Dear design office,

We run warehouses for spare parts and online orders, and our pickers spend most of the shift walking. We need a robot that drives along the rack aisles, takes totes off the shelves on either side, carries several at once to a picking station and puts them back. We expect to take 300 a year.

The racks stay as they are. Aisles are 1,100 mm wide. Totes are 600 x 400 x 300 mm, weigh up to 30 kg and stand with a short side to the aisle, up to 15 mm behind the rack's face. They stand on flat closed shelves with 70 mm free between neighbours. The lowest shelf is 400 mm above the floor, the highest 2,050 mm.

Each trip should bring at least five full totes. From standstill, moving one between any shelf and its place on the robot should take no more than 20 s. We need 1.4 m/s on the flat, ramps of 3%, and three hours' work between charges. Our charging supply is 48 V, and the floor carries printed position codes.

The robot must pass under beams at 3,100 mm and fit a 1,900 mm parking bay, also while it is handling a tote. Our mezzanine allows 700 kg for the loaded machine. The halls are dry, at 5 to 40 °C. People may enter the aisles, so it has to meet ISO 3691-4. Trolleys will bump the low side covers: allow for 500 N at any of their fixings.

We can pay about EUR 35,000 for each robot. Your works and its partners are what one expects in materials handling: machining, castings, plastics, sheet metal, forgings, welding, profiles, gears, springs, coating and electronics.

Please send us a concept with your reasons.

Kind regards,
Head of Warehouse Engineering

**Design reasoning**

**What the aisle and the totes demand**

The rack's face is 550 mm from the aisle's centre, so a tote's far end is up to 1,165 mm away. The shelves are closed, so nothing can lift from below. The tote has to be drawn out by its sides, and each arm must live in the 70 mm between neighbours.

The lift carries one 30 kg tote plus its own carriage, fork and arms, which I put at 86 kg: 116 x 9.81 = 1,140 N. For the structure I take a full tote hanging out sideways at the top, as if the shelf carried none of it.

**Totes pass through the mast**

A fork that reaches straight out to both sides needs no turning, but then each storage place needs its own transfer drive. I let one fork turn instead. It stands in front of a two-column mast, draws a tote in from the side, turns 90 degrees and pushes it between the columns onto one of five trays behind. A single column would stand in that path or carry everything off-centre.

The fork must turn inside the aisle. Its farthest corner is √(140² + 454²) = 475 mm from the axis, inside the robot's half width of 485 mm.

**Two short stages instead of one long arm**

A single-stage arm with 830 mm of travel and 110 mm of overlap is 940 mm long. With its fingers drawn in to 353 mm ahead of the turning axis, its tail stands 587 mm behind it. The rack is 550 mm away, so it cannot turn in the aisle. I use two stages of 415 mm. A belt on each middle arm, tied to the fork and to the front arm, doubles the travel.

The arms' moving parts end 252 mm from the centre line, so each takes 52 of the 70 mm beside a tote. At full reach the fingers stand 1,183 mm out, 18 mm more than the 1,165 needed. The pusher returns a tote to 573 mm, where 565 is needed. The robot must therefore stop within about 8 mm of the centre line. The arms' flared tongues then end at 1,238 mm, 73 mm past the farthest tote's end; the buyer has to tell us whether the racks leave that room.

Sliding 30 kg at a friction of 0.4 takes 118 N. Drawing it over a tray's 25-degree ridge, with half its weight on the ramp, takes about 215 N. A 200 W servo with 15:1 gearing gives 180 N at the tips, and its driver limits the peak to 270 N. At the top that peak pull makes 270 x 2.45 = 660 N m against the robot's stance.

Each stainless finger, 14 x 6 mm, sits in a slotted aluminium knuckle that keeps the pull off its small gearmotor. With 135 N at its tip it sees 135 x 68 / 84 = 109 MPa.

**Lifting 1,990 mm at half a metre a second**

A ball screw with 10 mm lead would need about 3,000 rpm over 2.6 m. A 25 mm screw of that length whips at about 500. Two toothed belts with steel cords do the job for less money. One shaft at the mast's foot drives both, and either belt can hold the carriage. A 750 W servo with 25:1 gearing gives 1,318 N and 0.51 m/s.

The fork hangs 552 mm in front of the rails, which makes about 520 N m. Sideways reach adds about 330 N m. With two blocks 340 mm apart on each column, a block on the loaded side sees under 2 kN against a rating of 17.8 kN. The carriage's steel arms, 10 x 50 mm, see about 1,010 N x 412 mm / 4,167 mm³ = 100 MPa on the loaded side.

**Columns that are also cable ducts**

The columns are aluminium extrusions with closed boxes at their edges, open channels for wires and a groove that aligns the rail. Each weighs about 23 kg; the same section in steel weighs 67 kg, most of it high up. At 300 robots we use 1,600 m a year, which pays for a die. The beams between them are extruded too, with screw ports in their ends.

**Turning with little play at the tips**

A sealed crossed roller bearing with an open middle carries the fork and lets the cables through. A pinion of 25 teeth walks round a fixed gear of 125. With a 30:1 gearbox, a 200 W servo gives 86 N m. Fork and tote have about 7 kg m², so reaching 120 degrees a second in 0.3 s takes about 50 N m. Tooth play of 0.2 mm at 125 mm radius becomes 1.9 mm at the extended fingers.

**Keeping the drive wheels on the floor**

Two drive wheels at mid-length steer by speed difference, and four castors carry the corners. At the foot or crest of a 3% ramp a wheel must move 9 mm against the castors. Sprung rockers allow 15 mm down and 10 up. A soft spring keeps about 750 N on each wheel.

Climbing with 630 kg takes about 185 N plus 125 N of rolling drag. Each 750 W servo gives 32 N m at a 75 mm radius, so the pair gives 860 N. At the ramp's foot, with the wheels 9 mm down, about 1,240 N still presses them on the floor, so the climb needs a friction of 310 / 1,240 = 0.25, which polyurethane has on dry concrete.

**How 300 a year shapes the pieces**

Press tools and castings would burden each robot, so the chassis is laser-cut steel, bent and welded, and most of its threads are cut after welding. Covers are steel or aluminium sheet. Trays and front arms are stainless, because totes rub on them. Shafts are turned and gears hobbed, both from C45. Only the tray corners are moulded: ten a robot, 3,000 a year, from one simple tool.

Wheels and lift share one motor size and one type of driver; slew and reach share another. Motors, rails, bearings, castors, scanners and the battery are bought.

**Cables on four moving stages**

A cable chain in front of the far column takes power and data to the carriage. From there they pass up through the slewing bearing and a loop that takes up the twist. A small chain beside the tote deck serves the fingers. Plugs at the carriage and in the far column let the fork come off without rewiring.

**Assembly and service**

The mast is built lying down, stood on four levelling screws, set plumb, shimmed and bolted. The carriage is shimmed between its rail blocks, so they bear no strain. The far pulley on each cross shaft has a clamping hub, tightened last, which brings both sides into step. A hatch in the rear housing reaches its plug, and a key switch releases the wheel brakes so a dead robot can be pushed.

**Check against the brief**

- Five totes of 30 kg: met; five trays, and a sixth place on the fork.
- Shelves at 400 to 2,050 mm: met; the fork's deck goes from 325 to 2,315 mm.
- Aisle of 1,100 mm: met; 970 mm over the bumpers.
- Gap of 70 mm between totes: met; 52 mm used, with the tote centred.
- Height: met; 2,753 mm over the screw heads.
- Length of 1,900 mm: met; about 1,700 mm, and 1,720 while the fork turns.
- Speed of 1.4 m/s: met; 1.57 m/s at rated motor speed.
- 20 s a tote: to be tested. Moves at full speed add up to 13.6 s, which leaves 6.4 s for ramps and checks.
- Ramps of 3%: met for force and wheel travel.
- Three hours: to be tested. 48 V x 42 Ah = 2.0 kWh allows 670 W on average.
- 48 V supply: to be tested; the robot has no charger of its own, so the supply must suit its 48 V lithium battery. The supply's charging voltage and current are still to be asked for; if they don't fit, a charger must be added.
- Floor codes: to be tested; a camera looks down through an opening of 80 x 110 mm, and we need the codes' size and type.
- 700 kg loaded: to be weighed. I budgeted 400 kg empty, but the pieces come to about 450, so 630 loaded.
- 500 N at the side covers' fixings: to be tested; the brackets work out at under 130 MPa. The rear housing's posts are 8 mm thick and see 500 x 146 / 715 = 102 MPa; at 5 mm they would see 500 x 147.5 / 279 = 264 MPa and stay bent.
- Temperature: to be tested.
- ISO 3691-4: missed; the lift belts need covers, and tilt and braking aren't proven. With only 65 mm free on each side, the aisles also count as hazard zones, and their access and speed rules have to be settled with the buyer.
- EUR 35,000: not costed. Belts, shared motors, laser-cut parts and few special tools serve it.

The weak spots are these. With the fork loaded, raised and reaching sideways, and the upper trays full, I estimate that the robot tips at 11 degrees. The brakes give an estimated 955 N, and the front castors lift at 1,150 N, so the margin is thin. The robot therefore fills its lower trays first, empties them last and drives only with the carriage down; this costs some time between shelves. The safety controller enforces it: five light switches on the far column show it which trays are full, and the lowest lift switch shows it that the carriage is down. Otherwise it holds the wheels. Tilt and braking under these rules still have to be worked out and tested. The lift belts run uncovered and rely on the two scanners to stop the machine before anyone reaches them. They need fixed covers, open only where the carriage's clamps run; the room beside the trays has to be worked out.

**Open points**

Three points hold up the robot's release:
- belt covers, which the model that follows doesn't have yet
- tilt and braking with this tray order and the carriage down, until they are worked out and the tests are passed
- the buyer's answers on the room behind the totes, the charging supply, the floor codes and the aisles as hazard zones

design.py (build123d, millimetres) builds the pieces and their assembly, and ends with product, the parts list, where each made piece names the folder of its shop programs. Part 1 of 6:

FILE: design.py
"""Case-handling tote robot: x across (near side +x), y from the fork to the trays, z up."""

import math
from functools import cache

from build123d import *


SIDES = (1, -1)  # near, far
UP, DOWN, NEAR, FAR, REAR, FRONT = (0, 0, 1), (0, 0, -1), (1, 0, 0), (-1, 0, 0), (0, 1, 0), (0, -1, 0)
PITCH = {2: 0.4, 3: 0.5, 4: 0.7, 5: 0.8, 6: 1, 8: 1.25, 10: 1.5, 12: 1.75}  # ISO 261 coarse
CLEAR = {2: 2.4, 3: 3.4, 4: 4.5, 5: 5.5, 6: 6.6, 8: 9, 10: 11, 12: 13.5}  # ISO 273 medium
SOCKET = {2: 1.5, 3: 2.5, 4: 3, 5: 4, 6: 5, 8: 6, 10: 8, 12: 10}
SMALL_SOCKET = {3: 2, 4: 2.5, 5: 3, 6: 4, 8: 5}
CAP_HEAD = {2: 3.8, 3: 5.5, 4: 7, 5: 8.5, 6: 10, 8: 13, 10: 16, 12: 18}
WASHER = {6: (6.4, 12, 1.6), 8: (8.4, 16, 1.6), 10: (10.5, 20, 2)}  # ISO 7089
LOCK_NUT = {3: (5.5, 2.4, 4), 6: (10, 5.2, 7), 8: (13, 6.8, 9.2)}  # ISO 10511: across flats, hexagon, with its collar
NUT = {4: (7, 3.2)}  # ISO 4032: across flats, height
CUT_PLAY = 0.6  # of a pilot in a laser-cut hole
LEAD_IN = 0.5  # on seats and pilots
SUNK_HEAD = 2.24  # ISO 10642 head, in thread diameters
PANEL_THREAD, PANEL_HOLE = 22, 22.3  # IEC 60947-5-1 controls


def grid(us, vs):
    return [(u, v) for u in us for v in vs]


def about(middle, step):
    return middle - step / 2, middle + step / 2


def row(first, step, count):
    return [first + step * k for k in range(count)]


def polar(radius, angle, centre=(0, 0)):
    return centre[0] + radius * math.cos(math.radians(angle)), centre[1] + radius * math.sin(math.radians(angle))


def circle_of(diameter, count, first=0):
    return [polar(diameter / 2, first + 360 * k / count) for k in range(count)]


def tan(angle):
    return math.tan(math.radians(angle))


# ---------------------------------------------------------------- chassis: outside
HALF_WIDTH, CORNER_R = 465, 60
NOSE_CORNER_Y, NOSE_SWEEP, NOSE_R = -765, 33, 730
TAIL_CORNER_Y, TAIL_SWEEP, TAIL_R = 480, 48, 595
NOSE_PEAK_Y, TAIL_PEAK_Y = NOSE_CORNER_Y - HALF_WIDTH * tan(NOSE_SWEEP), TAIL_CORNER_Y + HALF_WIDTH * tan(TAIL_SWEEP)
NOSE_CENTRE = (0, NOSE_PEAK_Y + NOSE_R / math.cos(math.radians(NOSE_SWEEP)))
TAIL_CENTRE = (0, TAIL_PEAK_Y - TAIL_R / math.cos(math.radians(TAIL_SWEEP)))
COVER_T, BAND_T, THIN_T = 2, 4, 1.5
SKIRT_Y, SKIRT_Z = (-727, 447), 45
DECK_Z, HUMP_Z, HOUSING_Z = 128, 191, 338  # undersides
HUMP_Y, HUMP_FOOT_Y, HUMP_R, HOUSING_Y = -290, -239, 50, 5
HUMP_BENDS = [(HUMP_FOOT_Y, DECK_Z, HUMP_R + COVER_T), (HUMP_FOOT_Y + HUMP_Z - DECK_Z, HUMP_Z, HUMP_R - COVER_T)]
SLOT_Y, SLOT_Z = 268, 162  # the rear scanner looks out between skirt and housing
NOTCH_X, NOTCH_Y, NOTCH_Z = 137, -815, 98  # the front scanner's notch
WELL_X, WELL_Y, WELL_DEPTH = 428, (-626, -400), 30
BUMPER_Z, BUMPER_LOBE, BUMPER_GROOVE, BUMPER_DEPTH, BUMPER_BACK = 64, 15, 9, 20, 6
BUMPER_END_Y, BUMPER_TAPER = (-590, 290), 30
BUMPER_ANGLES, BUMPER_LEAD = (-27, -9, 9, 27), 18  # screws and lead
ANTENNA_AT = grid((291, -291), [-839])
ISOLATOR_AT, ISOLATOR_WELL = (358, 395), (96, 110, 26)
DECK_STOP_AT, START_BUTTON_AT, START_THREAD = (395, 485), (438, 432), 16
HOUSING_GAP_Y, HOUSING_TONGUE = 275, (280, 141)  # room for the columns; the part between them
HATCH_ANGLE, HATCH_SCREW_ANGLE, HATCH_Z, HATCH_LAP = 11, 12.5, (213, 317), 12  # in the housing's tail
SOCKET_BLOCK, SOCKET_AT, SOCKET_HOLES = (110, 70, 36), (170, 520), grid([35], (-25, 25))  # under the housing's top
CAMERA_HOOD = (72, 76, 28)
SERVICE_ANGLE, SERVICE_Z, SERVICE_HOLE = -15, (140, 104), 22.5  # the charging inlet and the brakes' key switch, in the tail band

# ---------------------------------------------------------------- chassis: frame
FLOOR_Z, FLOOR_T, FLOOR_X = 32, 6, 453
FLOOR_TOP = FLOOR_Z + FLOOR_T
WEB_X, WEB_T = 367, 8
WEB_OUT = WEB_X + WEB_T
TOWER_Y, TOWER_FOOT = 250, (300, 160)
RIB_T, FRONT_RIB_Y, MAST_RIB_Y, SPINE_X = 6, -390, -4, 48
RIB_WINDOWS, RIB_WINDOW_Z, CAMERA_WAY_TOP = [(-200, -54), (-36, 36), (54, 200)], (56, 116), 128
PANEL_X, PANEL_Y, PANEL_SCREWS = 276, 76, grid((-240, -80, 80, 240), [146])
BRACKET_T, BRACKET_LIP, BRACKET_HOLE, BRACKET_LIP_Z = 5, 34, 22, 50
OUTRIGGER_Y, CORNER_Y, SKIRT_SCREW_Z, DECK_SCREW_X = (-352, 160), (-690, 385), 105, 412
CORNER_FOOT, DECK_LIP = (425, 80), 44  # a corner outrigger's leg, clear of the castor
POST_Y, POST_END, POST_T, HOUSING_SCREW_Z = (235, CORNER_Y[1]), 15, 8, (248, 285)  # 5 thick, a post would stay bent when a trolley bumps it
CASTOR_X, CASTOR_Y = 350, (-712, 460)
CASTOR_AT = grid((CASTOR_X, -CASTOR_X), CASTOR_Y)
CASTOR_H, CASTOR_D, CASTOR_TRAIL, CASTOR_PLATE, CASTOR_PLATE_T, CASTOR_ROOM = 100, 75, 24, 90, 6, 146
CASTOR_HOLES = grid(about(0, 72), about(0, 72))
STAND_T, STAND_R, STAND_X = 6, 8, 84
WEB_Y = (CASTOR_Y[0] + STAND_X, CASTOR_Y[1] - STAND_X)
SCANNER_Y, SCANNER_SHELF_Y = (-868, 642), -811
BATTERY_Y, BATTERY = 490, (520, 200, 120)  # lies below the rear scanner's plane
TERMINAL_X, TERMINAL_Y, TERMINAL_H = (120, -60, -120), -80, 14  # plus, bus, minus
BATTERY_HOLES = grid(about(0, BATTERY[0] + 16), (-70, 70))
CHARGER_Y, CHARGER, SHOE_PROUD, SHOE_RAMP = -700, (120, 80), 4, 16
CHARGER_HOLES = grid(about(0, CHARGER[0] + 20), [0])
CAMERA, CAMERA_LENS, CAMERA_Z, CAMERA_VIEW = (60, 90, 46), 44, 100, (80, 110)  # its lens is at its working height above the floor
CAMERA_SOCKET = (-18, 12)
SHELF_X, SHELF_Y, SHELF_T, SHELF_GAP = 312, (178, 344), 4, 10
SHELF_TOP, SHELF_MID = FLOOR_TOP + SHELF_GAP + SHELF_T, sum(SHELF_Y) / 2
SHELF_SCREWS = grid((-304, 304), (190, 332))
UNIT_LENGTH, EAR, EAR_T = 150, 14, 3  # electrical units: over their ears
DRIVER_X, COMPUTER_X, SAFETY_X, CONVERTER_X, BUSBAR_X, CONTACTOR_X, FUSE_X = (72, -130, -80), -196, -266, 122, 172, 226, 278
DRIVER, COMPUTER, SAFETY, CONVERTER, BUSBAR, CONTACTOR, FUSE = [(w, UNIT_LENGTH, h) for w, h in ((40, 110), (64, 130), (54, 110), (40, 96), (40, 50), (50, 70), (34, 40))]
RELAY, RESISTOR = (40, 120, 50), (60, 180, 40)  # units on the floor
PRECHARGE_AT, BRANCH_FUSES_AT, CHARGE_CONTACTOR_AT, RESISTOR_AT, STANDBY_AT = (140, 150), (-140, 150), (150, -710), (-200, -290), (150, 367)

# ---------------------------------------------------------------- drive wheels
AXLE_Y, WHEEL_D, WHEEL_W, WHEEL_X, TREAD = -70, 150, 50, 420, 14
AXLE_Z = WHEEL_D / 2
WHEEL_BOLTS, WHEEL_PILOT, WHEEL_WEB = circle_of(40, 6), 24, 10
MOTOR_BAY, MOTOR_BAY_Z, WHEEL_BAY_Y = 100, 133, (-325, 110)
BIG_FRAME, BIG_PILOT, BIG_BOLTS = 80, 70, circle_of(90, 4, 45)  # 750 W servo flange
SMALL_FRAME, SMALL_PILOT, SMALL_BOLTS = 60, 50, circle_of(70, 4, 45)  # 200 W servo flange
BIG_MOTOR_L, SMALL_MOTOR_L, WHEEL_BOX_L = 180, 122, 100
WHEEL_RATIO, LIFT_RATIO, SLEW_RATIO, REACH_RATIO = 15, 25, 30, 15
ROCKER_X, ROCKER_T, ROCKER_HALF, WHEEL_TRAVEL = WEB_OUT + 3, 12, 46, (-15, 10)  # down at the foot of a 5% slope, up on a ridge
ROCKER_OUT = ROCKER_X + ROCKER_T
PIVOT_Y, PIVOT_D, PIVOT_COLLAR, PIVOT_SPIGOT, PIVOT_THREAD = -290, 20, (32, 6.5), 7, 22
HUB_D, HUB_SEAT, HUB_L, BUSH_D, BUSH_L, BUSH_FLANGE, BUSH_PRESS = 40, 34, 45, 23, 15, (30, 1.5), 0.08
HUB_X = WEB_OUT + PIVOT_COLLAR[1] + BUSH_FLANGE[1]
HUB_SEAT_L = ROCKER_OUT - HUB_X
END_WASHER = (10.5, 32, 6)
PIVOT_L = PIVOT_COLLAR[1] + HUB_L + 2 * BUSH_FLANGE[1] + 0.3
STRUT_Y, STRUT_L, STRUT_PIN, STRUT_EYE = 80, 200, (10, 20, 13), 19.5  # ISO 7379 pin: diameter, shoulder, thread
STRUT_X = ROCKER_OUT + STRUT_PIN[1] / 2
ROCKER_SWING = [math.degrees(math.asin(rise / (AXLE_Y - PIVOT_Y))) for rise in WHEEL_TRAVEL]
STRUT_TRAVEL = [-rise * (STRUT_Y - PIVOT_Y) / (AXLE_Y - PIVOT_Y) for rise in WHEEL_TRAVEL[::-1]]
SPRING_D, SPRING_WIRE, SPRING_COILS, SPRING_FREE, SPRING_FITTED, SPRING_SEAT, SEAT_NUT = 44, 4.5, 13, 192, 120, 40, (45, 7)  # 5.2 N/mm: 750 N on a wheel, so that the castors keep two thirds of the weight
ADJUSTER_T, ADJUSTER_BOLTS = ROCKER_OUT - WEB_OUT, [(8, 38), (50, 30)]  # from the strut's upper eye, past centre

# ---------------------------------------------------------------- mast
HEIGHT, HEAD_X, HEAD_Y, HEAD_Z, HEAD_R = 2750, 371, 253, 2595, 15
ARCH_Z, ARCH_X = 2660, (234, 267)
LAMP_Z, LAMP_D = 2702, 60
CAP_T = 8
COLUMN_X, COLUMN_OUT, COLUMN_Y, COLUMN_TOP = 326, 364, (8, 245), HEIGHT - THIN_T - CAP_T
COLUMN_WEB, COLUMN_WALL, COLUMN_RIB = 8, 5, 10
COLUMN_IN = COLUMN_X + COLUMN_WEB
CHANNELS = [(68, 145), (155, 218)]  # open to the outside, under the covers
CHANNEL_X = (COLUMN_IN + COLUMN_OUT) / 2
RIB_Y = CHANNELS[0][1] + COLUMN_RIB / 2
COLUMN_GROOVES = (172, 204)
FOOT, FOOT_Y, FOOT_BOLT_Z, FOOT_HOLE, FOOT_SLOPE = (30, 50, 222), (106, 186), (165, 235), 12, 30
MAST_SHIM, MAST_SHIM_Z = WEB_X - FOOT[0] - COLUMN_IN, (140, 250)
JACK_RISE, JACK_SCREWS = 6, grid((COLUMN_X + COLUMN_WEB / 2, -COLUMN_X - COLUMN_WEB / 2), (20, 233))  # the mast stands on them, above the welds, and is set plumb
WIRE_HOLE, WIRE_Y, WIRE_Z, SENSOR_HOLE, SENSOR_DROP = 20, 198, (290, 2630), 10, 45
FEED_X, FEED_Y, FEED_IN_Z, FEED_HOLE, FEED_OUT_Z = 348.5, (122, 86), 308, 14, (2002, 1976)  # the fork's power and data cables, in the far column's front channel
FEED_THREAD, FEED_SOCKET, FEED_PLUG, FEED_PLUG_GAP = 16, (19, 8), (19, 50), 6
SOCKET_PLATE, SOCKET_PLATE_Z, SOCKET_PLATE_HOLES = (29, 64, 56), 1880, grid([sum(FEED_Y) / 2], (-24, -46))  # reach, width and depth
STOP_HOLE, GROMMET_BARB = 14, 0.4
COVER_Z, COVER_LIP, COVER_SCREW_X = (HOUSING_Z + 3, 1588, 2605), 19, 353
COVER_SCREWS, COVER_SCREW_END = grid((RIB_Y, 228), (2050, 2090)), 100
DUCT_Z, DUCT_X, DUCT_Y, DUCT_FOOT, DUCT_SCREW_X = (345, 2550), 286, (228, 272), 343, 337
DUCT_SCREW_Z, DUCT_HOLE = row(DUCT_Z[0] + 52.5, 700, 4), 5  # wide for M4, as the outer ones lie 2100 apart
STOP_BOX, STOP_BOX_AT, STOP_BUTTON_Y = (76, 96, 50), (209, 1622), 204
STOP_BOX_SCREWS = grid([232], about(STOP_BOX_AT[1], 48))
TRAY_Z = row(382, 430, 5)
TRAY_X, TRAY_Y, TRAY_RIM, TRAY_GUIDE, TRAY_LIP, TRAY_LIP_ANGLE = 234, (16.5, 630), 30, (150, 42), 26, 70
TRAY_CORNER = 20
TRAY_SENSOR_Y, TRAY_SENSOR_Z = 188, [z + 200 for z in TRAY_Z]  # on the far column; they look at the totes' sides, over the arms
TRAY_RIDGE, TRAY_RIDGE_Y, TRAY_RIDGE_ANGLE = 4, 27, 25  # keeps the tote on when the robot brakes
TRAY_CORNER_SCREW, CORNER_WALL, CORNER_BOSS, DRAFT = 8, 3, (7.5, 13), 1
BEAM, BEAM_Y, BEAM_WALL, BEAM_PORTS, PORT_DEPTH = (52, 56), 106, 4, grid((-16, 16), (-18, 18)), 20
BEAM_Z = [z - THIN_T - BEAM[1] / 2 for z in TRAY_Z]
HEAD_BEAM_AT = (186, ARCH_Z + THIN_T + BEAM[1] / 2)
SOFFIT_SCREW_X = (-180, 180)
TRAY_BRACKET, TRAY_BRACKET_T, TRAY_BRACKET_X, TRAY_BRACKET_TIP = (64, 300, 38), 2.5, (-150, 150), 20
BRACKET_END, BRACKET_END_HOLES = (6, 54), grid((-18, 18), [-22])  # thickness and depth

# ---------------------------------------------------------------- belts: pitch; back, land and tooth depth from the pitch line; half widths of a tooth
HTD8 = dict(pitch=8, back=1.55, land=0.69, tip=3.85, root=2.6, crest=1.2)
HTD5 = dict(pitch=5, back=1.1, land=0.57, tip=2.6, root=1.55, crest=0.75)
PULLEY_RIM, TIP_RIM = 3, 1.5  # beside the belt: half play, half flange
HUB_SLIT = 1
BELT_PLAY, BELT_SQUEEZE = 0.4, 0.2  # on a pulley; in a clamp

# ---------------------------------------------------------------- lift
LIFT, OVERRUN = 1990, 12  # the buffers give the overrun at either end
RAIL_Y, RAIL_Z, RAIL_PITCH = 32, (166, 2606), 60
RAIL_SCREW_Z = row(186, RAIL_PITCH, 41)
RAIL_GROOVE, RAIL_BOSS = (20.2, 2), (24, 4)  # width and depth: a rail lies between two shoulders, and the web is thicker behind it
RAIL_X, RAIL_BACK = COLUMN_X + RAIL_GROOVE[1], COLUMN_IN + RAIL_BOSS[1]
RAIL_20 = dict(width=20, height=17.5, waist=14.6, screw=5, bores=(6, 9.5), sink=8.5, top=30, gap=4.6, block=(77.5, 44), steel=50.5, holes=grid((-18, 18), (-16, 16)), deep=6)  # ISO 12090-1 size 20
LIFT_BLOCK_Z = (220, 560)
LIFT_TEETH, LIFT_BELT_W, LIFT_BELT_X, LIFT_BELT_Y, LIFT_CENTRES = 32, 30, 298, 62, 321 * HTD8["pitch"]
LIFT_R = LIFT_TEETH * HTD8["pitch"] / (2 * math.pi)
PAD, PILLOW_X, PILLOW_H, PILLOW_BOLTS, PILLOW_FOOT = (44, 140, 20), 239, 36.5, grid([0], about(0, 105)), 16  # UCP205
LIFT_SHAFT_Y, LIFT_SHAFT_Z = LIFT_BELT_Y + HTD8["back"] + LIFT_R, FLOOR_TOP + PAD[2] + PILLOW_H
LIFT_SHAFT_D, LIFT_SHAFT_X, LIFT_HUB, LIFT_KEY, LIFT_KEY_X = 25, 315, (50, 18), (8, 7, 40, 4), (-285, 0)  # DIN 6885 key: width, height, length, depth
LIFT_PINCH = (6, 18.5, 7)  # the screw across a clamping hub's slit: thread, and its seat from the axis and from the slit
LIFT_BOX, LIFT_NECK, LIFT_BOX_BOLTS = 92, 84, grid((-32, 32), (-32, 32))
TORQUE_ARM_T, TORQUE_ARM_HALF, TORQUE_Y, TORQUE_BUSH = 8, (42, 16), 366, (8.2, 20, 16)
TORQUE_LUG, TORQUE_LUG_HOLES, LUG_WASHER = (80, 10, 40), grid((30, 62), [0]), (6.4, 17, 3)  # DIN 7349 washer
IDLER_Z, TENSION_HOLE, TENSIONER = LIFT_SHAFT_Z + LIFT_CENTRES, 22, (30, 40, 60)
TENSIONER_DROP, CAP_Y, HOOD_SCREW_Y = 20, (20, 233), (40, 190)
IDLER_PLATE, IDLER_PLATE_T = (64, 80), 6
BUFFER, STOP_ANGLE, STOP_ANGLE_HOLES = (30, 30), (60, 10, 40), grid([0], (-28, -48))
BUFFER_PAD, BUFFER_PAD_HOLES = (30, 36, 6), grid([0], (-11, 11))
GUARD, GUARD_T, GUARD_Z, GUARD_SCREWS = (48, 66, 42), 3, 142, grid((-24, 24), [25])
SWITCH, SWITCH_Y, SWITCH_Z, SWITCH_HOLES = (30, 18, 32), 85, (450, 1475, 2435), grid([0], (-10, 10))
BELT_SWITCH, BELT_SWITCH_AT, BELT_SWITCH_HOLES = (16, 31, 60), (168, 260), grid((-10, 10), [24])  # behind each belt's returning run, by its lever's pivot
BELT_SWITCH_HEAD, LEVER_L, LEVER_T, LEVER_SWING, ROLLER = 8, 40, 3, 20, (18, 8)  # a taut belt holds the lever this far from its rest

# ---------------------------------------------------------------- carriage
CHEEK_T, ARM_T, SHIM = 10, 10, 1
CHEEK_OUT = RAIL_X - RAIL_20["top"]
CHEEK_IN, ARM_IN, ARM_OUT = CHEEK_OUT - CHEEK_T, CHEEK_OUT + SHIM, CHEEK_OUT + SHIM + ARM_T
CHEEK_X = CHEEK_IN + CHEEK_T / 2
CHEEK_Y, CHEEK_Z, CHEEK_TAPER = (-77, 58), (180, 600), [(10, 600, 6), (-58, 478, 60), (-77, 365, 60)]  # at the top of the overrun it stays behind the hood's front wall
CHEEK_HOLES = grid([41], (353, 401, *row(439, 26, 4))) + grid([10], (353, 381, *row(456, 26, 3))) + grid([-32], (353, 409)) + [(-62, 381)]
ARM_FOOT = DECK_Z + COVER_T + OVERRUN + 2
ARM_Y, ARM_Z = (-670, 5), (ARM_FOOT, ARM_FOOT + 50)
ARM_KNEE = [(5, 290, 10), (-12, 335, 10), (-62, 335, 10), (-108, ARM_Z[1], 55)]
ARM_BOLTS, ARM_SLOT = grid((-55, -15), (206, 232, 258)), ((-12, 172), 34, 10)
ARM_DOWEL, ARM_DOWELS = (10, 20), [(-35, 194), (-52, 300)]  # they set the fork level
CARRIAGE_SHIM_Y, CARRIAGE_SHIM_Z = (-66, -5), (182, 312)
TIE, TIE_AT, TIE_PORTS = (30, 40), (-23, 290), grid([0], (-10, 10))
BED_T, BED_R, BED_Y, BED_BORE = 8, 10, (-670, -330), 100
BED_TOP = ARM_Z[0] + BED_T
CLAMP_Z, CLAMP_L, CLAMP_W, CLAMP_T, CLAMP_BASE_T = LIFT_SHAFT_Z + 43 * HTD8["pitch"], 10 * HTD8["pitch"], 54, 10, 12  # a plate for each end of a belt
LIFT_CLAMP_HOLES, CLAMP_SCREWS = grid((-25, 25), (-20, 20)), grid([CHEEK_X], (-65, -14, 14, 65))  # along and across the belt; into the cheek
CHAIN, CHAIN_WALL, CHAIN_LINK, CHAIN_X, CHAIN_Y = (30, 46), 4, 25, (-335, -437), -24
ARM_CABLES, ARM_CABLE_Z, HOLDER_AT = [(9, -ARM_OUT - 14), (8, -ARM_OUT - 28)], 184, grid((-220, -460), [165])  # diameter and x
BED_CABLE_Y, BED_CABLE_Z, BED_CLIP_X = 10, 122, -136
CHAIN_TOP, CHAIN_LOOP_Z, CHAIN_END = (1945, 405), 275, 30
CHAIN_SCREW_Y = about(CHAIN_Y, 38)
HANGER_Z, HANGER_FRONT_Z, HANGER_SCREW_Z, HANGER_X = (1860, 2015), 1915, (1875, 1900), 341
HANGER_NOTCH = (-14, 1962)  # where the cables come out of the column
STAY_Z, STAY_H, STAY_LIP = 1475, 30, 12  # above the highest place of the chain's loop
STAY_SCREW_Z = about(STAY_Z, 16)
CARRIER_T, CARRIER_Y, CARRIER_Z, CARRIER_NECK, CARRIER_BOLTS = 3, -88, (210, 475), (387, 266), grid([-35], (223, 253))
CARRIER_SLOTS, CARRIER_SLOT_Z = row(-440, 16, 3), 405
CARRIER_SOCKET, CARRIER_SOCKET_AT, CARRIER_SOCKET_HOLES = (54, 20, 60), (-421, 315), grid([0], (-20, 20))

# ---------------------------------------------------------------- slew
SLEW_Y, SLEW, SLEW_STOP = -520, 90, 95
MODULE, RING_TEETH, PINION_TEETH, BACKLASH = 2, 125, 25, 0.1
PINION_Y = MODULE * (RING_TEETH + PINION_TEETH) / 2
RING_H, RING_BORE, RING_SEAT = 24, 165, 4
SLEW_BEARING = dict(bore=90, outside=210, width=25, pitch=147.5, inner=circle_of(112, 12, 15), outer=circle_of(187, 12, 15), sink=8.6)
SLEW_BEARING_Z = BED_TOP + RING_H - RING_SEAT
SLEW_HUB_D, SLEW_HUB_H, SLEW_HUB_BORE, SLEW_HUB_SPIGOT = 134, 9, 70, 5
FORK_Z = SLEW_BEARING_Z + SLEW_BEARING["width"] + SLEW_HUB_H
PINION_Z, PINION_W, PINION_HUB, PINION_BORE, PINION_KEY = BED_TOP + 3, 22, (36, 18), 16, (5, 5, 25, 3)
SLEW_POST_ANGLE, SLEW_POST, SLEW_BUFFER = 25, (14, 22), (20, 46)
SLEW_BUFFER_ANGLE = SLEW_STOP + SLEW_POST_ANGLE + 2 * math.degrees(math.asin((SLEW_POST[0] + SLEW_BUFFER[0]) / 4 / PINION_Y))
SLEW_POSTS = [polar(PINION_Y, 90 + s * SLEW_POST_ANGLE) for s in SIDES]
SLEW_BUFFERS = [polar(PINION_Y, 90 + s * SLEW_BUFFER_ANGLE) for s in SIDES]
SLEW_SWITCH_AT, SLEW_SWITCH, SLEW_SWITCH_NUT = (-152, -95), (12, -5, 35), (17, 4)  # over a third stop bolt when the fork faces the trays
LOCK_HOLE, LOCK_AT = 8.2, (0, -114)  # takes a pin for transport
SMALL_BOX, SMALL_NECK = 64, 76
OUTPUT_COLLAR, SUN_GAP = 14, 0.1  # a hollow output's set-screw collar; between a rotor and its gearbox's output

# ---------------------------------------------------------------- fork: from the slew axis and the underside of its floor
FORK_X, FORK_END, FORK_TOP, FORK_SHOULDER, FORK_FLOOR_T = 295, 370, 284, 198, 8
CHAMFER_Y, CHAMFER_ANGLE, CHAMFER_X = -303, 35, 195
NOSE_X, NOSE_Y, NOSE_CAP_Y, NOSE_TOP, LID_Y = 140, (-452, -383), (-454, -258), 296, -272
NOSE_RETURN = 12  # the corner covers come round to the nose panel
NOSE_POSTS, NOSE_POST_D = grid((122, -122), (-434, -278)), 12  # under the cap's screws
NOSE_BAR, NOSE_BAR_Y, NOSE_BAR_SCREWS = (130, 34, 6), -440, grid((-45, 45), [-436])
FORK_WINDOWS = [(50, 185, 185, 300), (50, 185, -225, -110)]
SIDE_SCREWS, SIDE_LIP = grid([280], (-270, 35, 340)), 24
TOTE_DECK_X, TOTE_DECK_Y, TOTE_DECK_Z, TOTE_DECK_FOOT, TOTE_RAMP = 205, (-248, 346), 119, 18, (22, 15)
TOTE_DECK_SCREWS = grid((216, -216), (-225, 115, 330))
TOTE_WINDOW_X, TOTE_WINDOWS = 150, [(-215, -110), (-75, 95), (135, 310)]
TOTE_SENSORS, TOTE_SENSOR_HOLES = [(-25, 90), (285, 40)], grid((-12, 12), [-12])  # place and length
SENSOR_T, SENSOR_Z, SENSOR_GAP = 16, (-19, 31), 14  # they stand outside the tote's way
OVERHANG_AT, OVERHANG_FACE, OVERHANG_T, OVERHANG_HOLES = (361, 136), (14, 40), (12, 4), grid([0], (-15, 15))  # a beam from wall to wall, 8 beyond a tote that is pulled home
LEDGE_Y, LEDGE_Z, LEDGE_W, LEDGE_SCREWS = (-318, 160), (76, 92, 108), 24, grid((-232, -92, 115), [100])  # underside, outer and inner rim
FINGER_CHAIN, FINGER_CHAIN_WALL, FINGER_CHAIN_LINK, FINGER_CHAIN_R = (12, 15), 1.5, 17, 28
FINGER_CHAIN_X, FINGER_CHAIN_Z, FINGER_LOOP_Y, FINGER_CHAIN_Y = 217.5, about(112.5, 2 * FINGER_CHAIN_R), -311, (145, -299)  # its fixed and its moving end
FINGER_END_L, FINGER_END_BOSS, FINGER_END_HOLES = 20, 13, grid((-5, 5), [9.5])
CHAIN_TAB, CHAIN_TAB_Z, CHAIN_TAB_SCREWS = (170, -312), (125, 232), grid([185], (162, 220))
TAB_CONDUIT_Y, TAB_CONDUIT_Z = (-267, -274), (156, CHAIN_TAB_Z[1])  # they take the cables past the arm's idler and the belt's anchor
CONDUIT, ARM_CONDUIT_Y, PUSHER_CONDUIT = (7, 1), (-250, 230), (320, 255)  # diameter and wall; ends; length and height
FORK_DRIVER, FORK_DRIVER_AT = (34, 100, 90), grid((85, -85), [-388])
TOTE_CAMERA, TOTE_CAMERA_AT = (40, 76, 44), (-110, 330)
BOARD, BOARD_R, BOARD_T, BOARD_Y, BOARD_GAP = (100, 76), 3, 1.6, -385, 10
BOARD_PLUGS = dict(feed=(-22, 30), drivers=(22, 30), near_finger=(43, 12), far_finger=(43, -12), distance=(-43, 12), mouth=(-43, 0), overhang=(-43, -12),
                   camera=(-22, -30), reach_home=(-8, -31), slew_home=(5, -31))
BOARD_HOLES = grid(about(0, BOARD[0] - 10), about(0, BOARD[1] - 10))

# ---------------------------------------------------------------- reach: each of two stages travels STAGE
STAGE = 415
RAIL_15 = dict(width=15, height=10, waist=12.6, screw=3, bores=(3.4, 6.3), sink=4.5, top=16, gap=4, block=(42, 32), steel=26.7, holes=grid((-10, 10), (-12.5, 12.5)), deep=4)
TIP_X, TIP_T, TIP_LIP, TIP_Y = 218, 3, 28, (-262, 352)
TIP_HOLES = grid(row(-5, 82, 4), [211])
TONGUE_Y, TONGUE_Z, TONGUE_L, TONGUE_ANGLE = (360.5, 372), (225, 277), 40, 25  # leads in a tote that stands against a tray's rim
MIDDLE_T, MIDDLE_Y, MIDDLE_TOP, ARM_BOTTOM = 6, (-272, 284), 276, 165
MIDDLE_X = TIP_X + TIP_T + RAIL_15["top"]
WALL_X, WALL_T, WALL_Y = MIDDLE_X + MIDDLE_T + RAIL_15["top"], 10, (-315, 368)
WALL_OUT = WALL_X + WALL_T
WALL_SCREW_Y, LID_SCREW_Y, DOWEL, DOWEL_Y = row(-250, 145, 5), -300, (6, 16), (-180, 260)
DOWEL_SLOT = (6.02, 4)  # width and travel: a wall's front dowel places it, and the rear one only aims it
RIM_Z, RIM_LIP, RIM_SCREWS = 176, 19, grid((-280, 35, 350), [186])
REACH_RAIL_Z, REACH_RAIL_Y = 248, -266
OUTER_RAIL_HOLES, INNER_RAIL_HOLES = row(-242, 40, 16), row(-242, 40, 14)
OUTER_RAIL_SCREWS, INNER_RAIL_SCREWS = OUTER_RAIL_HOLES[1::2], INNER_RAIL_HOLES[1::2]
OUTER_BLOCK_Y, INNER_BLOCK_Y = (-238, -82), (-238, -166)
REACH_BUFFER, REACH_STOP, REACH_STOP_Z, REACH_STOP_HOLES = (15, 8), (27, 24, 20), 128, grid((-7, 7), [0])
CATCH, CATCH_Z, CATCH_GAP = (8, 10), 261.5, 4  # keeps the inner blocks on their rail if a belt fails
REACH_SWITCH_AT = (-285, 225)  # sees the far middle arm when the arms are in
REACH_SHAFT_Y, REACH_SHAFT_Z, REACH_SHAFT_D = -295, FORK_FLOOR_T + SMALL_BOX / 2, 14
REACH_BEARING, REACH_KEY, REACH_KEY_X = (12, 28, 8), (5, 5, 20, 3), (-229, 0)  # bearing 6001, key DIN 6885
REACH_SEATS, REACH_FLOAT, WAVE_WASHER = (8, 8.5), 1, (22, 27.7, 0.3)  # the near seat locates the shaft; the far bearing floats on a wave washer
REACH_SHOULDER, WAVE_ROOM, WAVE_PRESS = WALL_X - REACH_FLOAT / 2, REACH_SEATS[1] - REACH_BEARING[2] + REACH_FLOAT, 0.3
REACH_PINCH = (4, 11.5, 4)  # as the lift's
REACH_TEETH, REACH_BELT_W, REACH_BELT_X, REACH_CENTRES, REACH_HUB = 30, 15, 240, 123 * HTD5["pitch"], (33, 12)
REACH_R = REACH_TEETH * HTD5["pitch"] / (2 * math.pi)
DOG, DOG_T, DOG_Y, DOG_Z = (34, 60, 30), 6, REACH_SHAFT_Y + 12 * HTD5["pitch"], REACH_SHAFT_Z + REACH_R + HTD5["back"]
DOG_CLAMP_HOLES, DOG_HOLES, DOG_TAB = grid((-13, 13), (-20, 20)), grid((-11, 11), [20]), 36
DOG_WINDOW, DOG_KEY_HOLE = ((-33, 33), (44, 64)), 7  # the clamp goes in through the wall, its screws through the floor
IDLER_TRAVEL, STUD_L = 7, 15  # an idler slides in its slot to tension the belt
IDLER_COLLAR, JACK, JACK_HOLES, JACK_GAP, JACK_SCREW_L = (8.4, 20, 10), (10, 12, 28), grid([0], (-9, 9)), 5, 25  # a screw pushes the reach idler back
TIP_TEETH, TIP_BELT_W, TIP_BELT_X, TIP_CENTRES, TIP_IDLER = 20, 9, 228, 100 * HTD5["pitch"], (-240, 191)
TIP_R = TIP_TEETH * HTD5["pitch"] / (2 * math.pi)
TIP_CLAMP_Y, ANCHOR_Y = TIP_IDLER[0] + 8 * HTD5["pitch"], TIP_IDLER[0] + 92 * HTD5["pitch"]
GRIP, GRIP_HOLES = (13, 30), grid((-9, 9), [18])  # slotted belt clamp: thickness, length; holes from the pitch line
TIP_CLAMP_SCREWS = [(TIP_CLAMP_Y + y, TIP_IDLER[1] + TIP_R + z) for y, z in GRIP_HOLES]
ANCHOR_SCREWS = [(ANCHOR_Y + y, TIP_IDLER[1] - TIP_R - z) for y, z in GRIP_HOLES]
ANCHOR_GAP, ANCHOR_H = WALL_X - (2 * TIP_BELT_X - TIP_X - TIP_T), 12
PUSHER_Y, PUSHER_Z, PUSHER_LIP_Z, PUSHER_LIP, PUSHER_SCREWS = -260, (150, 270), (168, 226), 36, grid([-238], (180, 212))

# ---------------------------------------------------------------- fingers
FINGER_X, FINGER_Z, FINGER_L, FINGER_W, FINGER_EYE, FINGER_T, FINGER_SHAFT, FINGER_FLAT = 233, 250, 80, 14, 12.5, 6, 6, 2
KNUCKLE_X, KNUCKLE_H, KNUCKLE_LEGS, KNUCKLE_SLOT, KNUCKLE_BACK = 247, 40, (10, 5.6), 6.4, 6
KNUCKLE_Y, KNUCKLE_SCREW_Y = TIP_Y[1] + 1 - KNUCKLE_LEGS[0], 4
KNUCKLE_SCREW_Z, FINGER_MOTOR, FINGER_PILOT, FINGER_MOTOR_SCREW_X, KNUCKLE_SINK = (-15, 15), (22, 56), 10, (-8.5, 8.5), (4.2, 5)


# ================================================================ drawing helpers
def turn_between(a, b, c):
    """The angle in radians by which a line from a over b to c turns left."""
    u, v = Vector(b[:2]) - Vector(a[:2]), Vector(c[:2]) - Vector(b[:2])
    return math.atan2(u.cross(v).Z, u.dot(v))


def outline(corners):
    """A face through corners (u, v), or (u, v, radius) where they are rounded."""
    stations = []
    for a, b, c in zip(corners[-1:] + corners[:-1], corners, corners[1:] + corners[:1]):
        here = Vector(b[:2])
        if len(b) == 2:
            stations.append([here])
            continue
        half = abs(turn_between(a, b, c)) / 2
        back, on = (Vector(a[:2]) - here).normalized(), (Vector(c[:2]) - here).normalized()
        leg, crown = b[2] * math.tan(half), b[2] / math.cos(half) - b[2]
        stations.append([here + back * leg, here + (back + on).normalized() * crown, here + on * leg])
    edges = []
    for this, following in zip(stations, stations[1:] + stations[:1]):
        if len(this) == 3:
            edges.append(Edge.make_three_point_arc(*this))
        if (following[0] - this[-1]).length > 1e-6:
            edges.append(Edge.make_line(this[-1], following[0]))
    face = Face(Wire(edges))
    return face if face.normal_at().Z > 0 else -face


def beside(line, gap):
    """The open line that runs gap to the left of this one."""
    moved = []
    for k, corner in enumerate(line):
        a, b = (line[k - 1], corner) if k else line[:2]
        way = (Vector(b[:2]) - Vector(a[:2])).normalized()
        turn = turn_between(a, corner, line[k + 1]) if 0 < k < len(line) - 1 else 0
        at = Vector(corner[:2]) + Vector(-way.Y, way.X) * gap - way * gap * math.tan(turn / 2)
        moved.append((at.X, at.Y, *(r - gap * math.copysign(1, turn) for r in corner[2:])))
    return moved


def strip(line, thickness):
    """The section of a sheet that lies to the left of this line."""
    return outline(line + beside(line, thickness)[::-1])


def folded(line, thickness, radius=None):
    """The same with all corners bent to one inner radius, which is the thickness unless given."""
    radius = radius or thickness
    bends = [(*b, radius + thickness * (turn_between(a, b, c) > 0)) for a, b, c in zip(line, line[1:], line[2:])]
    return strip([line[0], *bends, line[-1]], thickness)


def flange(start, end, out, up, thickness, length, angle=90):
    """Folds a leg toward up on the sheet's edge. start and end lie on the outer corner; out points off the sheet."""
    root = -2 * thickness * tan(angle / 2) - 1
    plane = Plane(start, x_dir=out, z_dir=Vector(out).cross(Vector(up)))
    along = Vector(end) - Vector(start)
    extrude(plane * folded([(root, 0), (0, 0), polar(length, angle)], thickness), amount=along.length, dir=along.normalized())


def pan(width, length, depth, thickness):
    """A sheet on z = 0 with its four edges folded up."""
    x, y = width / 2 - 2 * thickness, length / 2 - 2 * thickness
    block((-x, x), (-y, y), (0, thickness))
    for s in SIDES:
        flange((s * width / 2, -y, 0), (s * width / 2, y, 0), (s, 0, 0), UP, thickness, depth)
        flange((-x, s * length / 2, 0), (x, s * length / 2, 0), (0, s, 0), UP, thickness, depth)


def window(us, vs, radius=0, mode=Mode.SUBTRACT):
    """A rectangle in the open sketch."""
    with Locations((sum(us) / 2, sum(vs) / 2)):
        size = abs(us[1] - us[0]), abs(vs[1] - vs[0])
        RectangleRounded(*size, radius, mode=mode) if radius else Rectangle(*size, mode=mode)


def circles(centres, diameter, mode=Mode.SUBTRACT):
    with Locations(*centres):
        Circle(diameter / 2, mode=mode)


def slots(centres, travel, width):
    with Locations(*centres):
        SlotCenterToCenter(travel, width, mode=Mode.SUBTRACT)


def block(xs, ys, zs, mode=Mode.ADD):
    with Locations((sum(xs) / 2, sum(ys) / 2, sum(zs) / 2)):
        Box(*(abs(b - a) for a, b in (xs, ys, zs)), mode=mode)


def rod(diameter, start, end, mode=Mode.ADD, on=Location()):
    with Locations(on * Pos(0, 0, (start + end) / 2)):
        Cylinder(diameter / 2, abs(end - start), mode=mode)


def pilot(diameter, start, end, on=Location()):
    """A rod with a lead-in at its far end."""
    r = diameter / 2
    with Locations(on):
        add(revolve(Plane.XZ * outline([(0, start), (r, start), (r, end - LEAD_IN), (r - LEAD_IN, end), (0, end)]), Axis.Z, mode=Mode.PRIVATE))


def turned(profile, mode=Mode.ADD):
    """Revolves corners (radius, z) about z."""
    revolve(Plane.XZ * outline(profile), Axis.Z, mode=mode)


def facing(point, way):
    return Plane(point, z_dir=way).location


def on_x(x, spots, way=1):
    return [facing((x, y, z), (way, 0, 0)) for y, z in spots]


def on_y(y, spots, way=1):
    return [facing((x, y, z), (0, way, 0)) for x, z in spots]


def on_z(z, spots, way=1):
    return [facing((x, y, z), (0, 0, way)) for x, y in spots]


def both_sides(x, spots, way=1):
    """The same places on the near and the far side, looking out (1) or in (-1)."""
    return [at for s in SIDES for at in on_x(s * x, spots, s * way)]


def shifted(spots, *origins):
    return [(u0 + u, v0 + v) for u0, v0 in origins for u, v in spots]


def within(places, spots):
    return [place * spot for place in places for spot in spots]


def drill(spots, diameter, depth):
    with Locations(*spots):
        Cylinder(diameter / 2, depth, align=(Align.CENTER, Align.CENTER, Align.MAX), mode=Mode.SUBTRACT)


def clearance(spots, thread, depth):
    drill(spots, CLEAR[thread], depth)


def tap(spots, thread, depth):
    """A thread right through, drawn at its major diameter."""
    drill(spots, thread, depth)


def tap_blind(spots, thread, depth):
    """A blind thread, with its core drilled three pitches deeper."""
    core, deeper = round(thread - PITCH[thread], 1) / 2, depth + 3 * PITCH[thread]
    drill(spots, thread, depth)
    drill(spots, 2 * core, deeper)
    with Locations(*[at * Pos(0, 0, -deeper) for at in spots]):
        Cone(0, core, core / tan(59), align=(Align.CENTER, Align.CENTER, Align.MAX), mode=Mode.SUBTRACT)


def ream_blind(spots, diameter, depth):
    drill(spots, diameter, depth)
    with Locations(*[at * Pos(0, 0, -depth) for at in spots]):
        Cone(0, diameter / 2, diameter / 2 / tan(59), align=(Align.CENTER, Align.CENTER, Align.MAX), mode=Mode.SUBTRACT)


def countersink(spots, thread, depth):
    head = SUNK_HEAD * thread / 2
    clearance(spots, thread, depth)
    with Locations(*spots):
        Cone(0, head, head, align=(Align.CENTER, Align.CENTER, Align.MAX), mode=Mode.SUBTRACT)


def socket(across, top, depth):
    extrude(Pos(0, 0, top) * outline(circle_of(across / math.cos(math.pi / 6), 6)), amount=-depth, mode=Mode.SUBTRACT)


def mirrored(piece):
    with BuildPart() as other:
        add(mirror(piece, Plane.YZ, mode=Mode.PRIVATE))
    return other.part


# ================================================================ chassis frame: one weldment
def nose_line(end):
    return [(-HALF_WIDTH, end), (-HALF_WIDTH, NOSE_CORNER_Y, CORNER_R), (0, NOSE_PEAK_Y, NOSE_R), (HALF_WIDTH, NOSE_CORNER_Y, CORNER_R), (HALF_WIDTH, end)]


def tail_line(end):
    return [(HALF_WIDTH, end), (HALF_WIDTH, TAIL_CORNER_Y, CORNER_R), (0, TAIL_PEAK_Y, TAIL_R), (-HALF_WIDTH, TAIL_CORNER_Y, CORNER_R), (-HALF_WIDTH, end)]


def round_the_end(end, proud, angles=BUMPER_ANGLES, heights=(BUMPER_Z,)):
    """Places for screws on the nose (0) or tail (1), proud of the band."""
    centre, radius, ahead = ((NOSE_CENTRE, NOSE_R, -90), (TAIL_CENTRE, TAIL_R, 90))[end]
    return [facing((*polar(radius + proud, ahead + a, centre), z), (*polar(1, ahead + a), 0)) for a, z in grid(angles, heights)]


def hatch_screws(proud):
    return round_the_end(1, proud, (HATCH_SCREW_ANGLE, -HATCH_SCREW_ANGLE), (HATCH_Z[0] + HATCH_LAP, HATCH_Z[1] - HATCH_LAP))


def service_holes(proud):
    return round_the_end(1, proud, [SERVICE_ANGLE], SERVICE_Z)


def ear_holes(size):
    return grid([0], about(0, size[1] - EAR))


BUMPER_END_SCREWS = grid(CORNER_Y, [BUMPER_Z])
SKIRT_SCREWS = grid(OUTRIGGER_Y + CORNER_Y, [SKIRT_SCREW_Z])
DECK_SCREWS = grid((DECK_SCREW_X, -DECK_SCREW_X), (CORNER_Y[0], OUTRIGGER_Y[0]))
HOUSING_SCREWS = grid(POST_Y[1:], HOUSING_SCREW_Z)
UNIT_SCREWS = shifted(ear_holes(DRIVER), *grid((*DRIVER_X, COMPUTER_X, SAFETY_X, CONVERTER_X, BUSBAR_X, CONTACTOR_X, FUSE_X), [SHELF_MID]))
FLOOR_UNIT_SCREWS = (shifted(CHARGER_HOLES, (0, CHARGER_Y)) + shifted(ear_holes(RELAY), CHARGE_CONTACTOR_AT) + shifted(ear_holes(RESISTOR), RESISTOR_AT)
                     + shifted([(y, x) for x, y in ear_holes(RELAY)], PRECHARGE_AT, BRANCH_FUSES_AT, STANDBY_AT))
TORQUE_BUSH_X = -LIFT_BOX / 2 - TORQUE_ARM_T
TORQUE_LUG_X = TORQUE_BUSH_X - (TORQUE_BUSH[2] - TORQUE_LUG[1]) / 2
TORQUE_LUG_SCREWS = [(TORQUE_LUG_X - x, TORQUE_Y + y) for x, y in TORQUE_LUG_HOLES]


@cache
def make_floor_plate():
    with BuildPart() as plate:
        with BuildSketch():
            add(outline(nose_line(0)[1:-1] + tail_line(0)[1:-1]))
            window((-FLOOR_X, FLOOR_X), (NOSE_PEAK_Y, TAIL_PEAK_Y), mode=Mode.INTERSECT)
            for s in SIDES:
                window((s * (WEB_OUT + 1), s * HALF_WIDTH), WHEEL_BAY_Y, 8)
                window((s * (SPINE_X + 16), s * HALF_WIDTH), about(AXLE_Y, MOTOR_BAY), 8)
            circles(CASTOR_AT, CASTOR_ROOM)
            window(about(0, CAMERA_VIEW[0]), about(AXLE_Y, CAMERA_VIEW[1]), 8)
            window(about(0, CHARGER[0] + 2), about(CHARGER_Y, CHARGER[1] + 2))
        extrude(amount=FLOOR_T)
        tap(on_z(FLOOR_T, shifted(BATTERY_HOLES, (0, BATTERY_Y)) + SHELF_SCREWS + TORQUE_LUG_SCREWS), 6, FLOOR_T)
        tap(on_z(FLOOR_T, FLOOR_UNIT_SCREWS), 4, FLOOR_T)
        tap(on_z(FLOOR_T, JACK_SCREWS), 8, FLOOR_T)
    return plate.part


@cache
def make_side_web():
    """Runs from one castor's stand to the other, arches over the wheel's gearbox and rises beside the column."""
    well, notch = WELL_Y[1] + 6, DECK_Z - WELL_DEPTH - 2
    with BuildPart() as web:
        with BuildSketch(Plane.YZ):
            add(outline([(WEB_Y[0], FLOOR_TOP), (WEB_Y[1], FLOOR_TOP), (WEB_Y[1], TOWER_FOOT[1] - 10, 10), (*TOWER_FOOT, 20), (TOWER_Y, HOUSING_Z, 10),
                         (HOUSING_Y, HOUSING_Z), (HOUSING_Y, HUMP_Z), *HUMP_BENDS[::-1], (well, DECK_Z), (well, notch, 4), (WEB_Y[0], notch)]))
            window(about(AXLE_Y, MOTOR_BAY), (0, MOTOR_BAY_Z), 8)
            circles([(PIVOT_Y, AXLE_Z)], PIVOT_D)
        extrude(amount=WEB_T / 2, both=True)
        tap(on_x(WEB_T / 2, shifted(ADJUSTER_BOLTS, (STRUT_Y, AXLE_Z + STRUT_L))), 8, WEB_T)
    return web.part


@cache
def make_cross_rib(mast=False):
    with BuildPart() as rib:
        with BuildSketch(Plane.XZ):
            window((-WEB_X, WEB_X), (FLOOR_TOP, DECK_Z), mode=Mode.ADD)
            if mast:  # carries the front panel
                window((-PANEL_X, PANEL_X), (FLOOR_TOP, PANEL_SCREWS[0][1] + 12), 6, Mode.ADD)
            for xs in RIB_WINDOWS:  # cable ways
                window(xs, RIB_WINDOW_Z, 10)
            if mast:  # the wheel motors' cables sink with their rockers
                window(RIB_WINDOWS[1], (RIB_WINDOW_Z[0], CAMERA_WAY_TOP), 10)
                for xs in RIB_WINDOWS[::2]:
                    window(xs, (0, RIB_WINDOW_Z[1]), 10)
        extrude(amount=-RIB_T)
        if mast:
            tap(on_y(RIB_T, PANEL_SCREWS), 5, RIB_T)
    return rib.part


def make_mast_rib():
    return make_cross_rib(mast=True)


@cache
def make_spine():
    with BuildPart() as spine:
        with BuildSketch(Plane.YZ):
            window((FRONT_RIB_Y + RIB_T, MAST_RIB_Y), (FLOOR_TOP, DECK_Z), mode=Mode.ADD)
        extrude(amount=RIB_T / 2, both=True)
    return spine.part


@cache
def make_stand():
    """A bridge over a castor; a fifth carries the rear scanner."""
    top = CASTOR_H + STAND_T
    with BuildPart() as stand:
        extrude(Plane.XZ * folded([(STAND_X, FLOOR_TOP), (STAND_X, top), (-STAND_X, top), (-STAND_X, FLOOR_TOP)], STAND_T, STAND_R), amount=CASTOR_PLATE / 2, both=True)
        tap(on_z(top, CASTOR_HOLES), 6, STAND_T)
    return stand.part

@cache
def make_scanner_shelf():
    """The floor of the nose's notch; from it the front scanner looks out over the deck."""
    with BuildPart() as shelf:
        extrude(Plane.YZ * folded([(SCANNER_SHELF_Y, FLOOR_TOP), (SCANNER_SHELF_Y, NOTCH_Z), (NOSE_PEAK_Y, NOTCH_Z)], BRACKET_T), amount=NOTCH_X, both=True)
        rod(2 * (NOSE_R - BAND_T), 0, DECK_Z, Mode.INTERSECT, Pos(*NOSE_CENTRE) * Rot(0, 0, 90))
        tap(on_z(NOTCH_Z, shifted(CASTOR_HOLES, (0, SCANNER_Y[0]))), 6, BRACKET_T)
    return shelf.part


@cache
def make_camera_shelf():
    """Between the spines; origin in the face of the camera's lens."""
    with BuildPart() as shelf:
        with BuildSketch():
            Rectangle(2 * SPINE_X - RIB_T, CAMERA_VIEW[1])
            circles([(0, 0)], CAMERA_LENS + 2)
        extrude(amount=RIB_T)
        tap(on_z(RIB_T, ear_holes(CAMERA)), 4, RIB_T)
    return shelf.part


@cache
def make_outrigger(corner=False):
    """Stands on the web, or beside a castor on a folded foot; its two lips take the screws of skirt, bumper and deck."""
    face, reach, lip = HALF_WIDTH - COVER_T, 2 * BRACKET_T, about(DECK_SCREW_X, DECK_LIP)
    top, bottom = DECK_Z - reach, FLOOR_TOP + reach * corner
    root = [(lip[0], top), (lip[0], top - 6), CORNER_FOOT, (CORNER_FOOT[0], bottom)] if corner else [(WEB_OUT, top), (WEB_OUT, bottom)]
    with BuildPart() as bracket:
        with BuildSketch(Plane.XZ.offset(BRACKET_HOLE)):
            add(outline(root + [(face - reach, bottom), (face - reach, top)]))
        extrude(amount=-BRACKET_T)
        flange((face, -BRACKET_HOLE, BRACKET_LIP_Z), (face, -BRACKET_HOLE, top), NEAR, REAR, BRACKET_T, BRACKET_LIP)
        flange((lip[0], -BRACKET_HOLE, DECK_Z), (lip[1], -BRACKET_HOLE, DECK_Z), UP, REAR, BRACKET_T, BRACKET_LIP)
        tap(on_x(face, [(0, SKIRT_SCREW_Z)]) + on_z(DECK_Z, [(DECK_SCREW_X, 0)]), 5, BRACKET_T)
        if corner:
            flange((CORNER_FOOT[0], -BRACKET_HOLE, FLOOR_TOP), (face - reach - BRACKET_T, -BRACKET_HOLE, FLOOR_TOP), DOWN, REAR, BRACKET_T, BRACKET_LIP)
            tap(on_x(face, [(0, BUMPER_Z)]), 4, BRACKET_T)
    return bracket.part


def make_corner_outrigger():
    return make_outrigger(corner=True)


@cache
def make_housing_post():
    """Reaches back from the web, above the rear scanner's plane; z = 0 lies between its screws."""
    face, middle = HALF_WIDTH - COVER_T, sum(HOUSING_SCREW_Z) / 2
    with BuildPart() as post:
        extrude(folded([(WEB_OUT, POST_Y[0]), (face, POST_Y[0]), (face, POST_Y[1] + POST_END)], POST_T), amount=HOUSING_SCREW_Z[1] - middle + POST_END, both=True)
        tap(on_x(face, shifted(HOUSING_SCREWS, (0, -middle))), 5, POST_T)
    return post.part


@cache
def make_strut_guard():
    """The front of the box at the column's foot."""
    with BuildPart() as guard:
        with BuildSketch(Plane.XZ):
            Rectangle(HALF_WIDTH - COVER_T - WEB_OUT, HOUSING_Z - HUMP_Z, align=(Align.MIN, Align.MIN))
        extrude(amount=BRACKET_T / 2, both=True)
    return guard.part


@cache
def make_column_foot():
    """Its sloping top leads the column in."""
    (x, y), rise = (size / 2 for size in FOOT[:2]), FOOT[0] / 2 * tan(FOOT_SLOPE)
    with BuildPart() as foot:
        with BuildSketch(Plane.XZ):
            add(outline([(-x, 0), (x, 0), (x, FOOT[2] + rise), (-x, FOOT[2] - rise)]))
        extrude(amount=y, both=True)
        tap(on_x(x, [(0, z - FLOOR_TOP) for z in FOOT_BOLT_Z]), 10, FOOT[0])
    return foot.part


@cache
def make_mast_shim():
    """Cut from 2 to 4 thick; the one that fills the gap at a foot, with a foil if need be, is dropped over the loose screws."""
    with BuildPart() as shim:
        with BuildSketch(Plane.YZ):
            window(about(0, FOOT[1]), MAST_SHIM_Z, 3, Mode.ADD)
            with Locations((0, MAST_SHIM_Z[0])):
                SlotCenterToCenter(2 * (FOOT_BOLT_Z[1] - MAST_SHIM_Z[0]), CLEAR[10], rotation=90, mode=Mode.SUBTRACT)
        extrude(amount=MAST_SHIM / 2, both=True)
    return shim.part


@cache
def make_bearing_pad():
    with BuildPart() as pad:
        Box(*PAD, align=(Align.CENTER, Align.CENTER, Align.MIN))
        tap(on_z(PAD[2], PILLOW_BOLTS), 10, PAD[2])
    return pad.part


@cache
def make_nose_band():
    with BuildPart() as band:
        extrude(Pos(0, 0, FLOOR_TOP) * strip(nose_line(SKIRT_Y[0]), BAND_T), amount=DECK_Z - FLOOR_TOP)
        notch = math.degrees(math.asin(NOTCH_X / NOSE_R))
        extrude(Pos(0, 0, NOTCH_Z) * outline([NOSE_CENTRE, *(polar(2 * NOSE_R, -90 + s * notch, NOSE_CENTRE) for s in SIDES)]), amount=DECK_Z, mode=Mode.SUBTRACT)
        tap(round_the_end(0, 1), 4, BAND_T + 2)
        drill(round_the_end(0, 1, [-BUMPER_LEAD]), 7, BAND_T + 2)
    return band.part


@cache
def make_tail_band():
    with BuildPart() as band:
        extrude(Pos(0, 0, FLOOR_TOP) * strip(tail_line(SKIRT_Y[1]), BAND_T), amount=SLOT_Z - FLOOR_TOP)
        tap(round_the_end(1, 1), 4, BAND_T + 2)
        drill(round_the_end(1, 1, [BUMPER_LEAD]), 7, BAND_T + 2)
        drill(service_holes(1), SERVICE_HOLE, BAND_T + 2)
    return band.part


@cache
def make_electrics_plate():
    with BuildPart() as plate:
        with BuildSketch():
            window((-SHELF_X, SHELF_X), SHELF_Y, 5, Mode.ADD)
        extrude(amount=SHELF_T)
        clearance(on_z(SHELF_T, SHELF_SCREWS), 6, SHELF_T)
        tap(on_z(SHELF_T, UNIT_SCREWS), 4, SHELF_T)
    return plate.part


# ================================================================ chassis covers
@cache
def make_skirt():
    with BuildPart() as skirt:
        with BuildSketch(Plane.YZ):
            add(outline([(SKIRT_Y[0], SKIRT_Z), (SKIRT_Y[1], SKIRT_Z), (SKIRT_Y[1], SLOT_Z), (SLOT_Y, SLOT_Z, 2), (SLOT_Y, HUMP_Z), *HUMP_BENDS[::-1], (SKIRT_Y[0], DECK_Z)]))
            circles(SKIRT_SCREWS, CLEAR[5])
            circles(BUMPER_END_SCREWS, CLEAR[4])
        extrude(amount=COVER_T / 2, both=True)
    return skirt.part


@cache
def make_deck():
    end = MAST_RIB_Y - 3
    with BuildPart() as deck:
        with BuildSketch():
            add(outline(nose_line(HUMP_Y) + [(WEB_X - 1, HUMP_Y), (WEB_X - 1, end), (1 - WEB_X, end), (1 - WEB_X, HUMP_Y)]))
            window((-NOTCH_X, NOTCH_X), (NOSE_PEAK_Y, NOTCH_Y), 10)
            window((COVER_T - WELL_X, WELL_X - COVER_T), (WELL_Y[0] + COVER_T, WELL_Y[1] - COVER_T), 2)
            circles(ANTENNA_AT, START_THREAD + 0.3)
            window(about(0, CAMERA_HOOD[0] - 2 * COVER_T), about(AXLE_Y, CAMERA_HOOD[1] - 2 * COVER_T), 2)
            circles(DECK_SCREWS, CLEAR[5])
        extrude(amount=COVER_T)
    return deck.part


@cache
def make_deck_well():
    """Leaves room under the carriage for the cables that come out of the slewing bearing."""
    with BuildPart() as well:
        pan(2 * WELL_X, WELL_Y[1] - WELL_Y[0], WELL_DEPTH, COVER_T)
    return well.part


@cache
def make_camera_hood():
    with BuildPart() as hood:
        pan(*CAMERA_HOOD, COVER_T)
    return hood.part


@cache
def make_wheel_hump():
    with BuildPart() as hump:
        extrude(Plane.YZ * strip([(HUMP_Y, DECK_Z), *HUMP_BENDS, (HOUSING_Y, HUMP_Z)], COVER_T), amount=(HALF_WIDTH - WEB_X) / 2, both=True)
    return hump.part


@cache
def make_housing_wall():
    with BuildPart() as wall:
        extrude(Pos(0, 0, HUMP_Z) * strip(tail_line(HOUSING_Y), COVER_T), amount=HOUSING_Z - HUMP_Z)
        extrude(Pos(0, 0, HATCH_Z[0]) * outline([TAIL_CENTRE, *(polar(2 * TAIL_R, 90 + s * HATCH_ANGLE, TAIL_CENTRE) for s in SIDES)]), amount=HATCH_Z[1] - HATCH_Z[0], mode=Mode.SUBTRACT)
        clearance(both_sides(HALF_WIDTH, HOUSING_SCREWS), 5, COVER_T)
        tap(hatch_screws(1), 4, COVER_T + 2)
    return wall.part


@cache
def make_housing_hatch():
    """Behind it the housing is unplugged before it is drawn off. Its ends are straight, as the rolls leave them."""
    radius, sweep = TAIL_R + COVER_T, 2 * HATCH_SCREW_ANGLE - HATCH_ANGLE
    x, y = polar(HATCH_LAP, -sweep, polar(radius, 90 - sweep, TAIL_CENTRE))
    peak = (0, TAIL_CENTRE[1] + radius / math.cos(math.radians(sweep)), radius)
    with BuildPart() as hatch:
        extrude(Pos(0, 0, HATCH_Z[0] - HATCH_LAP) * strip([(x, y), peak, (-x, y)], COVER_T), amount=HATCH_Z[1] - HATCH_Z[0] + 2 * HATCH_LAP)
        clearance(hatch_screws(COVER_T + 1), 4, COVER_T + 2)
    return hatch.part
